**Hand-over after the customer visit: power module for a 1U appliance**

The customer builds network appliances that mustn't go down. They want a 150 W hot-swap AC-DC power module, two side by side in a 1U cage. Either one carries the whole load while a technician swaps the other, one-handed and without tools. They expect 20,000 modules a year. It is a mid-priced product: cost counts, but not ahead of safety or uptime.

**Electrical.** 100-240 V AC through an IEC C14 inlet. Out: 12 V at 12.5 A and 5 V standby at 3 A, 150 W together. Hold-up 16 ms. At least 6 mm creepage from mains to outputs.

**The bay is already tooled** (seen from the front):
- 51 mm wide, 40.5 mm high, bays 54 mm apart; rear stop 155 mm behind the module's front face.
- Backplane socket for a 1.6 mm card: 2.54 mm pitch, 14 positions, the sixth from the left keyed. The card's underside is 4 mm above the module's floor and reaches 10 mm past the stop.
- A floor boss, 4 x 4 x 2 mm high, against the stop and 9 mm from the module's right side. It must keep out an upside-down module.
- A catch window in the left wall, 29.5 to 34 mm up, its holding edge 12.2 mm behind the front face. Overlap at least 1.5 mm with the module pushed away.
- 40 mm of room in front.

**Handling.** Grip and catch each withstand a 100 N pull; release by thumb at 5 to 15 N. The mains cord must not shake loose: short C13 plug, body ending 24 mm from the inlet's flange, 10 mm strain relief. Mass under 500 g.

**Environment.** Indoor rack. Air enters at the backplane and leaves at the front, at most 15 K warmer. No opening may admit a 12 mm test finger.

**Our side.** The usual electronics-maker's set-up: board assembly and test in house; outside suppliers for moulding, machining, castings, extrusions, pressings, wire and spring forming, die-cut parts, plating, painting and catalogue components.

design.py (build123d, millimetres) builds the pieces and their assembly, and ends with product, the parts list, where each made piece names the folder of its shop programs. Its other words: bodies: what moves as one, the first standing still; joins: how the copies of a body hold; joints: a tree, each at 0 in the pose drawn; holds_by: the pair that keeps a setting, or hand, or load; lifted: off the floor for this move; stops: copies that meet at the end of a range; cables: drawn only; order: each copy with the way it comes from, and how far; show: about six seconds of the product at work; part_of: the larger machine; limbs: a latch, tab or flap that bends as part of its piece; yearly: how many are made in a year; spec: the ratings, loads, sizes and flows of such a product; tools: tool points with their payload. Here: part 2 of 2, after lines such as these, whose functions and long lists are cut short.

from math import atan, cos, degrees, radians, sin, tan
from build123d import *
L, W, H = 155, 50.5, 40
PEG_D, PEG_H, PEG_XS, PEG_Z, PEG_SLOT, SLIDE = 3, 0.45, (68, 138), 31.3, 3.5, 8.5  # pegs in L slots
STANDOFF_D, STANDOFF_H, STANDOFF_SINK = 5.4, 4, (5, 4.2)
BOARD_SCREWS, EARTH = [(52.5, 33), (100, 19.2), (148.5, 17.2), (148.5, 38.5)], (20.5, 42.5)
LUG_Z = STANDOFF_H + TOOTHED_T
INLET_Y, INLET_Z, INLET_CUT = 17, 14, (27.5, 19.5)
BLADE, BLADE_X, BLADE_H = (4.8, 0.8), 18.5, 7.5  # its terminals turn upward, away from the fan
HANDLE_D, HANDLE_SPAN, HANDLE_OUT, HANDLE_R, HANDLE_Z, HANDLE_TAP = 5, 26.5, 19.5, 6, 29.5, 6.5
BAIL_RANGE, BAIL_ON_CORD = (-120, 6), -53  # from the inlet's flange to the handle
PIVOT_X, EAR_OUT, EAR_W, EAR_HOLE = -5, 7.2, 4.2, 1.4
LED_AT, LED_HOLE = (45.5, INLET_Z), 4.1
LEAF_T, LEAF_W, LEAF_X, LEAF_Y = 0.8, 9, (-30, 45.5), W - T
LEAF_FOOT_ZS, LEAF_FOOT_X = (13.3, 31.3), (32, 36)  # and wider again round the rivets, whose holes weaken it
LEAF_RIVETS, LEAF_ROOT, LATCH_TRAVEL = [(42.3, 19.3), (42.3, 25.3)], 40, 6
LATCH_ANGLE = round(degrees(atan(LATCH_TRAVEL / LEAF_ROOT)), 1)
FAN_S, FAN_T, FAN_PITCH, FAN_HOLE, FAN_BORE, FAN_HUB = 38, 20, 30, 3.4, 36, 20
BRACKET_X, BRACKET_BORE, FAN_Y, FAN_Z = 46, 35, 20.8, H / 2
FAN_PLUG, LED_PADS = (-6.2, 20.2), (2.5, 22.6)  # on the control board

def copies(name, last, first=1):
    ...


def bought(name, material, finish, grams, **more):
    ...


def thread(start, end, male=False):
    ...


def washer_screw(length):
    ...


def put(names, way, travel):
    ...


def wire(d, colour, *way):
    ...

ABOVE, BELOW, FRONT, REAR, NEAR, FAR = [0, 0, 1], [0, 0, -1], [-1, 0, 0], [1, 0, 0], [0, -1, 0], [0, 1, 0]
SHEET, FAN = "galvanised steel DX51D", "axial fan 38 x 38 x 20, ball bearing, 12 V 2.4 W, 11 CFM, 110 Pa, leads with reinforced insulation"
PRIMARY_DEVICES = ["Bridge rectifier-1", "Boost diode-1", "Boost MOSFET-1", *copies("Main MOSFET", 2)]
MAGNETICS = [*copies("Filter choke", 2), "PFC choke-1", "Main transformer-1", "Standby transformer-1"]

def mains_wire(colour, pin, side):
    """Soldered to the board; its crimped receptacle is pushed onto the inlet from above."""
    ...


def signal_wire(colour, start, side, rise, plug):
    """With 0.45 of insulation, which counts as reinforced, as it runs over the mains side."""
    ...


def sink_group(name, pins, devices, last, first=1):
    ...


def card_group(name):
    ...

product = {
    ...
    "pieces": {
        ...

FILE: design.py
        # the boost choke's switched end is its inner layer, so that the outer layer screens it from the mains filter
        "PFC choke": bought("boost choke 23 x 11.5, taped, 600 uH, 2 A rms, 4.5 A peak, 2 W", "copper on a high-flux powder core", "#e2c53a plastic", 24),
        "Main transformer": bought("resonant transformer EE28, upright former 23 x 25, rows 20 apart, taped core, 33 : 2 + 2, 600 uH, 100 uH leakage, 3 kV, 3.5 W",
                                   "copper on ferrite", "#e2c53a plastic", 42),

        "Standby transformer": bought("flyback transformer EF16, taped core, 108 : 6 : 20, 900 uH, 3 kV, 1 W", "copper on ferrite", "#e2c53a plastic", 9),
        "Fuse": bought("ceramic fuse 5 x 20 with leads, T3.15A H 250 V, breaks 1500 A, sleeved", "ceramic", "black plastic", 1.6),
        "Driver header": bought("pin header 1x16, 1.27 mm pitch, angled, two pins left out", "brass pins in pa6", "black plastic", 0.3),
        "Control header": bought("pin header 1x15, 1.27 mm pitch, angled", "brass pins in pa6", "black plastic", 0.3),
        "Sink pin": bought("knurled solder pin 1.5 x 8 with shoulder", "brass, tinned", "tin", 0.14),
        "Inlet": bought("IEC appliance inlet C14, 10 A 250 V, snap-in, 1.2 mm panel, angled 4.8 mm tabs", "pa6", "black plastic", 11),
        "Receptacle": bought("fully insulated crimp receptacle for a 4.8 x 0.8 tab, 0.5-1.5 mm2", "tinned brass in pa6", "#c0281e plastic", 0.7),
        "Fan frame": bought(FAN, "pbt, glass-filled", "black plastic", 18),
        "Fan rotor": bought(FAN, "pbt, glass-filled, on a steel ring magnet", "dark grey plastic", 12),
        "Grommet": bought("slit rubber grommet for a 6 mm hole, 6 x 4, 0.8 mm panel", "rubber", "black rubber", 0.15),
        "LED clip": bought("panel clip for a 3 mm LED", "pa6", "black plastic", 0.05),
        "Status LED": {"bought": "LED 3", "finish": "green"},
        "Earth lug": bought("bare crimp ring terminal M3, 0.5-1.5 mm2", "copper, tinned", "tin", 0.4),
        "Toothed washer": bought("toothed lock washer M3, DIN 6797 A", "zinc steel", "zinc steel", 0.05),
        "Standoff": bought("rivet-in standoff M3, 3.2 high, for 0.8 mm sheet", "zinc steel", "zinc steel", 0.4, set=True,
                           threads=[thread((0, 0, STANDOFF_H), (0, 0, 0))]),
        "Earth screw": {"bought": "ISO7045 M3x5"},
        "Board screw": washer_screw(6), "Device screw": washer_screw(8),
        "Handle screw": {"bought": "ISO7045 M3x10"},
        "Handle washer": bought("spring lock washer M3, DIN 7980, square section, 3.1 x 5.6 x 1", "zinc steel", "zinc steel", 0.1),
        "Fan screw": bought("pan head screw M3 x 22, cross recess, with locking patch", "zinc steel", "zinc steel", 1.3,
                            threads=[thread((0, 0, -1), (0, 0, -22), male=True)]),
        "Case screw": bought("undercut countersunk screw M3 x 3, cross recess, with locking patch", "zinc steel", "nickel", 0.2,
                             threads=[thread((0, 0, -0.55), (0, 0, -3), male=True)]),
        "Cap rivet": bought("countersunk semi-tubular rivet 2.5 x 3.5, set on 2", "zinc steel", "zinc steel", 0.1, set=True),
        "Latch rivet": bought("countersunk semi-tubular rivet 2.5 x 3, set on 1.6", "zinc steel", "zinc steel", 0.1, set=True),
    },
    "bodies": {"case": ["Base-1"], "bail": ["Cord bail-1"], "rotor": ["Fan rotor-1"]},
    "joins": [
        *[[name, "Base-1", "stake"] for name in copies("Standoff", 5)],
        ["Thumb piece-1", "Latch leaf-1", "overmould"],
        *[[name, "Latch leaf-1", "stake"] for name in copies("Latch rivet", 2)],
        ["Cap rivet-1", "Base-1", "stake"], *[[name, "Front cap-1", "stake"] for name in copies("Cap rivet", 3, 2)],
        ["Inlet-1", "Front cap-1", "snap"], ["LED clip-1", "Front cap-1", "snap"], ["Status LED-1", "LED clip-1", "snap"],
        *[[name, "Inlet-1", "press"] for name in copies("Receptacle", 2)],
        ["Label-1", "Cover-1", "glue"], ["Fuse-1", "Main board-1", "solder"],
        *[[name, "Primary heat sink-1", "press"] for name in copies("Sink pin", 2)],
        *[[name, "Secondary heat sink-1", "press"] for name in copies("Sink pin", 4, 3)],
        *[[name, "Main board-1", "solder"] for name in PRIMARY_DEVICES + MAGNETICS + copies("Rectifier MOSFET", 2) + copies("Sink pin", 4)],
        *[[name, "Main board-1", "glue"] for name in ("PFC choke-1", "Main transformer-1")],  # the heavy ones are also bedded in silicone
        *[[f"{card} header-1", f"{board} board-1", "solder"] for card in ("Driver", "Control") for board in (card, "Main")],
    ],
    "joints": [
        {"name": "bail", "type": "hinge", "on": "case", "moves": "bail", "at": [PIVOT_X, INLET_Y, INLET_Z], "axis": FAR,
         "range": list(BAIL_RANGE), "holds_by": ["Cord bail-1", "Front cap-1"], "lifted": True},
        {"name": "fan", "type": "hinge", "on": "case", "moves": "rotor", "at": [BRACKET_X, FAN_Y, FAN_Z], "axis": REAR},
    ],
    "limbs": [{"name": "latch", "of": "Latch leaf-1", "box": [[LEAF_X[0] - 1, LEAF_Y - 2, LEAF_FOOT_ZS[0] - 1], [LEAF_ROOT, W + 4, HANDLE_Z + LEAF_W]],
               "at": [LEAF_ROOT, LEAF_Y - LEAF_T / 2, HANDLE_Z], "axis": ABOVE, "range": [0, LATCH_ANGLE], "with": ["Thumb piece-1"]}],
    "stops": [{"joint": "latch", "at": LATCH_ANGLE, "between": ["latch", "Front cap-1"]},
              *[{"joint": "bail", "at": at, "between": ["Cord bail-1", other]} for at, other in zip(BAIL_RANGE, ("Inlet-1", "Handle-1"))]],
    "cables": [
        mains_wire("brown", 0, -0.95), mains_wire("blue", 1, 0.95),
        # the earth lead is hooked through its tab and soldered before the inlet goes in
        wire(2.2, "#9db82c", ([BLADE_X + 0.4, INLET_Y, INLET_Z + 7], REAR), ([BLADE_X + 4, INLET_Y + 1, INLET_Z], BELOW),
             *[([EARTH[0], y, LUG_Z + 1.65], FAR) for y in (27, EARTH[1] - 9)]),
        *[signal_wire(colour, [([27.5, FAN_Y + FAN_S / 2, FAN_Z + 1.3 * side], FAR)], 1.3 * side, -0.55, FAN_PLUG)
          for colour, side in (("red", -1), ("yellow", 0), ("black", 1))],
        *[signal_wire(colour, [([7, LED_AT[0] + 1.25 * side, LED_AT[1]], REAR), ([14, 43 + 0.65 * side, 18], ABOVE)], 0.65 * side, 0.55, LED_PADS)
          for colour, side in (("black", -1), ("red", 1))],
    ],
    "order": [
        {"put": ["Base-1"]},
        put(copies("Standoff", 5), ABOVE, 40),
        {"group": "latch", "steps": [{"put": ["Latch leaf-1"]}, put("Thumb piece-1", FRONT, 10)]},
        {"put": ["@latch"], "path": [[0, -10, 0], [0, 0, 20]]},
        put(copies("Latch rivet", 2), FAR, 5),
        {"group": "front", "steps": [{"put": ["Front cap-1"]}, put(copies("Ferrule", 2), FRONT, 10), put("Handle-1", FRONT, 10),
                                     put(copies("Handle washer", 2), REAR, 20), put(copies("Handle screw", 2), REAR, 20)]},
        put("@front", FRONT, 50),
        put("Cap rivet-1", ABOVE, 5), put(copies("Cap rivet", 3, 2), BELOW, 5),
        put("Inlet-1", FRONT, 50), put("LED clip-1", FRONT, 25),
        *[put(name, ABOVE, 40) for name in ("Toothed washer-1", "Earth lug-1", "Toothed washer-2", "Earth screw-1")],
        put("Liner-1", ABOVE, 40),
        sink_group("Primary", copies("Sink pin", 2), PRIMARY_DEVICES, 5),
        sink_group("Secondary", copies("Sink pin", 4, 3), copies("Rectifier MOSFET", 2), 7, 6),
        card_group("Driver"), card_group("Control"),
        {"group": "converter", "steps": [{"put": ["Main board-1"]}, put([*MAGNETICS, "Fuse-1"], ABOVE, 35),
                                         *[put(f"@{name}", ABOVE, 35) for name in ("Primary", "Secondary", "Driver", "Control")]]},
        put("@converter", ABOVE, 45),
        put(copies("Board screw", 4), ABOVE, 40),
        put("Status LED-1", REAR, 10), put(copies("Receptacle", 2), ABOVE, 30),  # these hang on the boards' leads; nothing is soldered in the case
        {"group": "fan", "steps": [{"put": ["Fan bracket-1"]}, put(copies("Grommet", 2), REAR, 15), put(["Fan frame-1", "Fan rotor-1"], FRONT, 15),
                                   put(copies("Fan screw", 2), FRONT, 25)]},
        put("@fan", ABOVE, 45),  # the leads slip sideways into its grommets as it is lowered, and the fan is plugged in
        put("Case screw-5", BELOW, 5),
        {"put": ["Cover-1"], "path": [[SLIDE, 0, 0], [0, 0, 45]]},
        put(copies("Case screw", 2), ABOVE, 5), put("Case screw-3", NEAR, 5), put("Case screw-4", FAR, 5),
        put("Cord bail-1", FRONT, 20),  # its arms are squeezed, and their ends spring into the ears
        put("Label-1", ABOVE, 5),
    ],
    "show": [
        {"move": {"bail": BAIL_ON_CORD}, "seconds": 1},
        {"light": True, "move": {"fan": 1800}, "seconds": 2.5, "steady": True},
        {"light": False, "move": {"bail": 0}, "seconds": 1},
        {"move": {"latch": LATCH_ANGLE}, "seconds": 0.8},
        {"move": {"latch": 0}, "seconds": 0.6},
    ],
    "spec": {
        "size": [None, None, H], "volts": 230, "watts": 150,  # it takes 100 to 240 V, and the watts are its output
        "live": {"Primary heat sink-1": 325},  # so are the inlet's tabs, the driver board and the main board up to the barrier
        "mates": [["Inlet-1", "C14"]],
        "swap": {"pull": FRONT, "grip": "Handle-1", "release": "latch", "tools": False},
        "air": {"in": REAR, "watts": 26, "rise": 15},
        "loads": [{"on": "Handle-1", "newtons": 100, "way": FRONT}],
    },
}
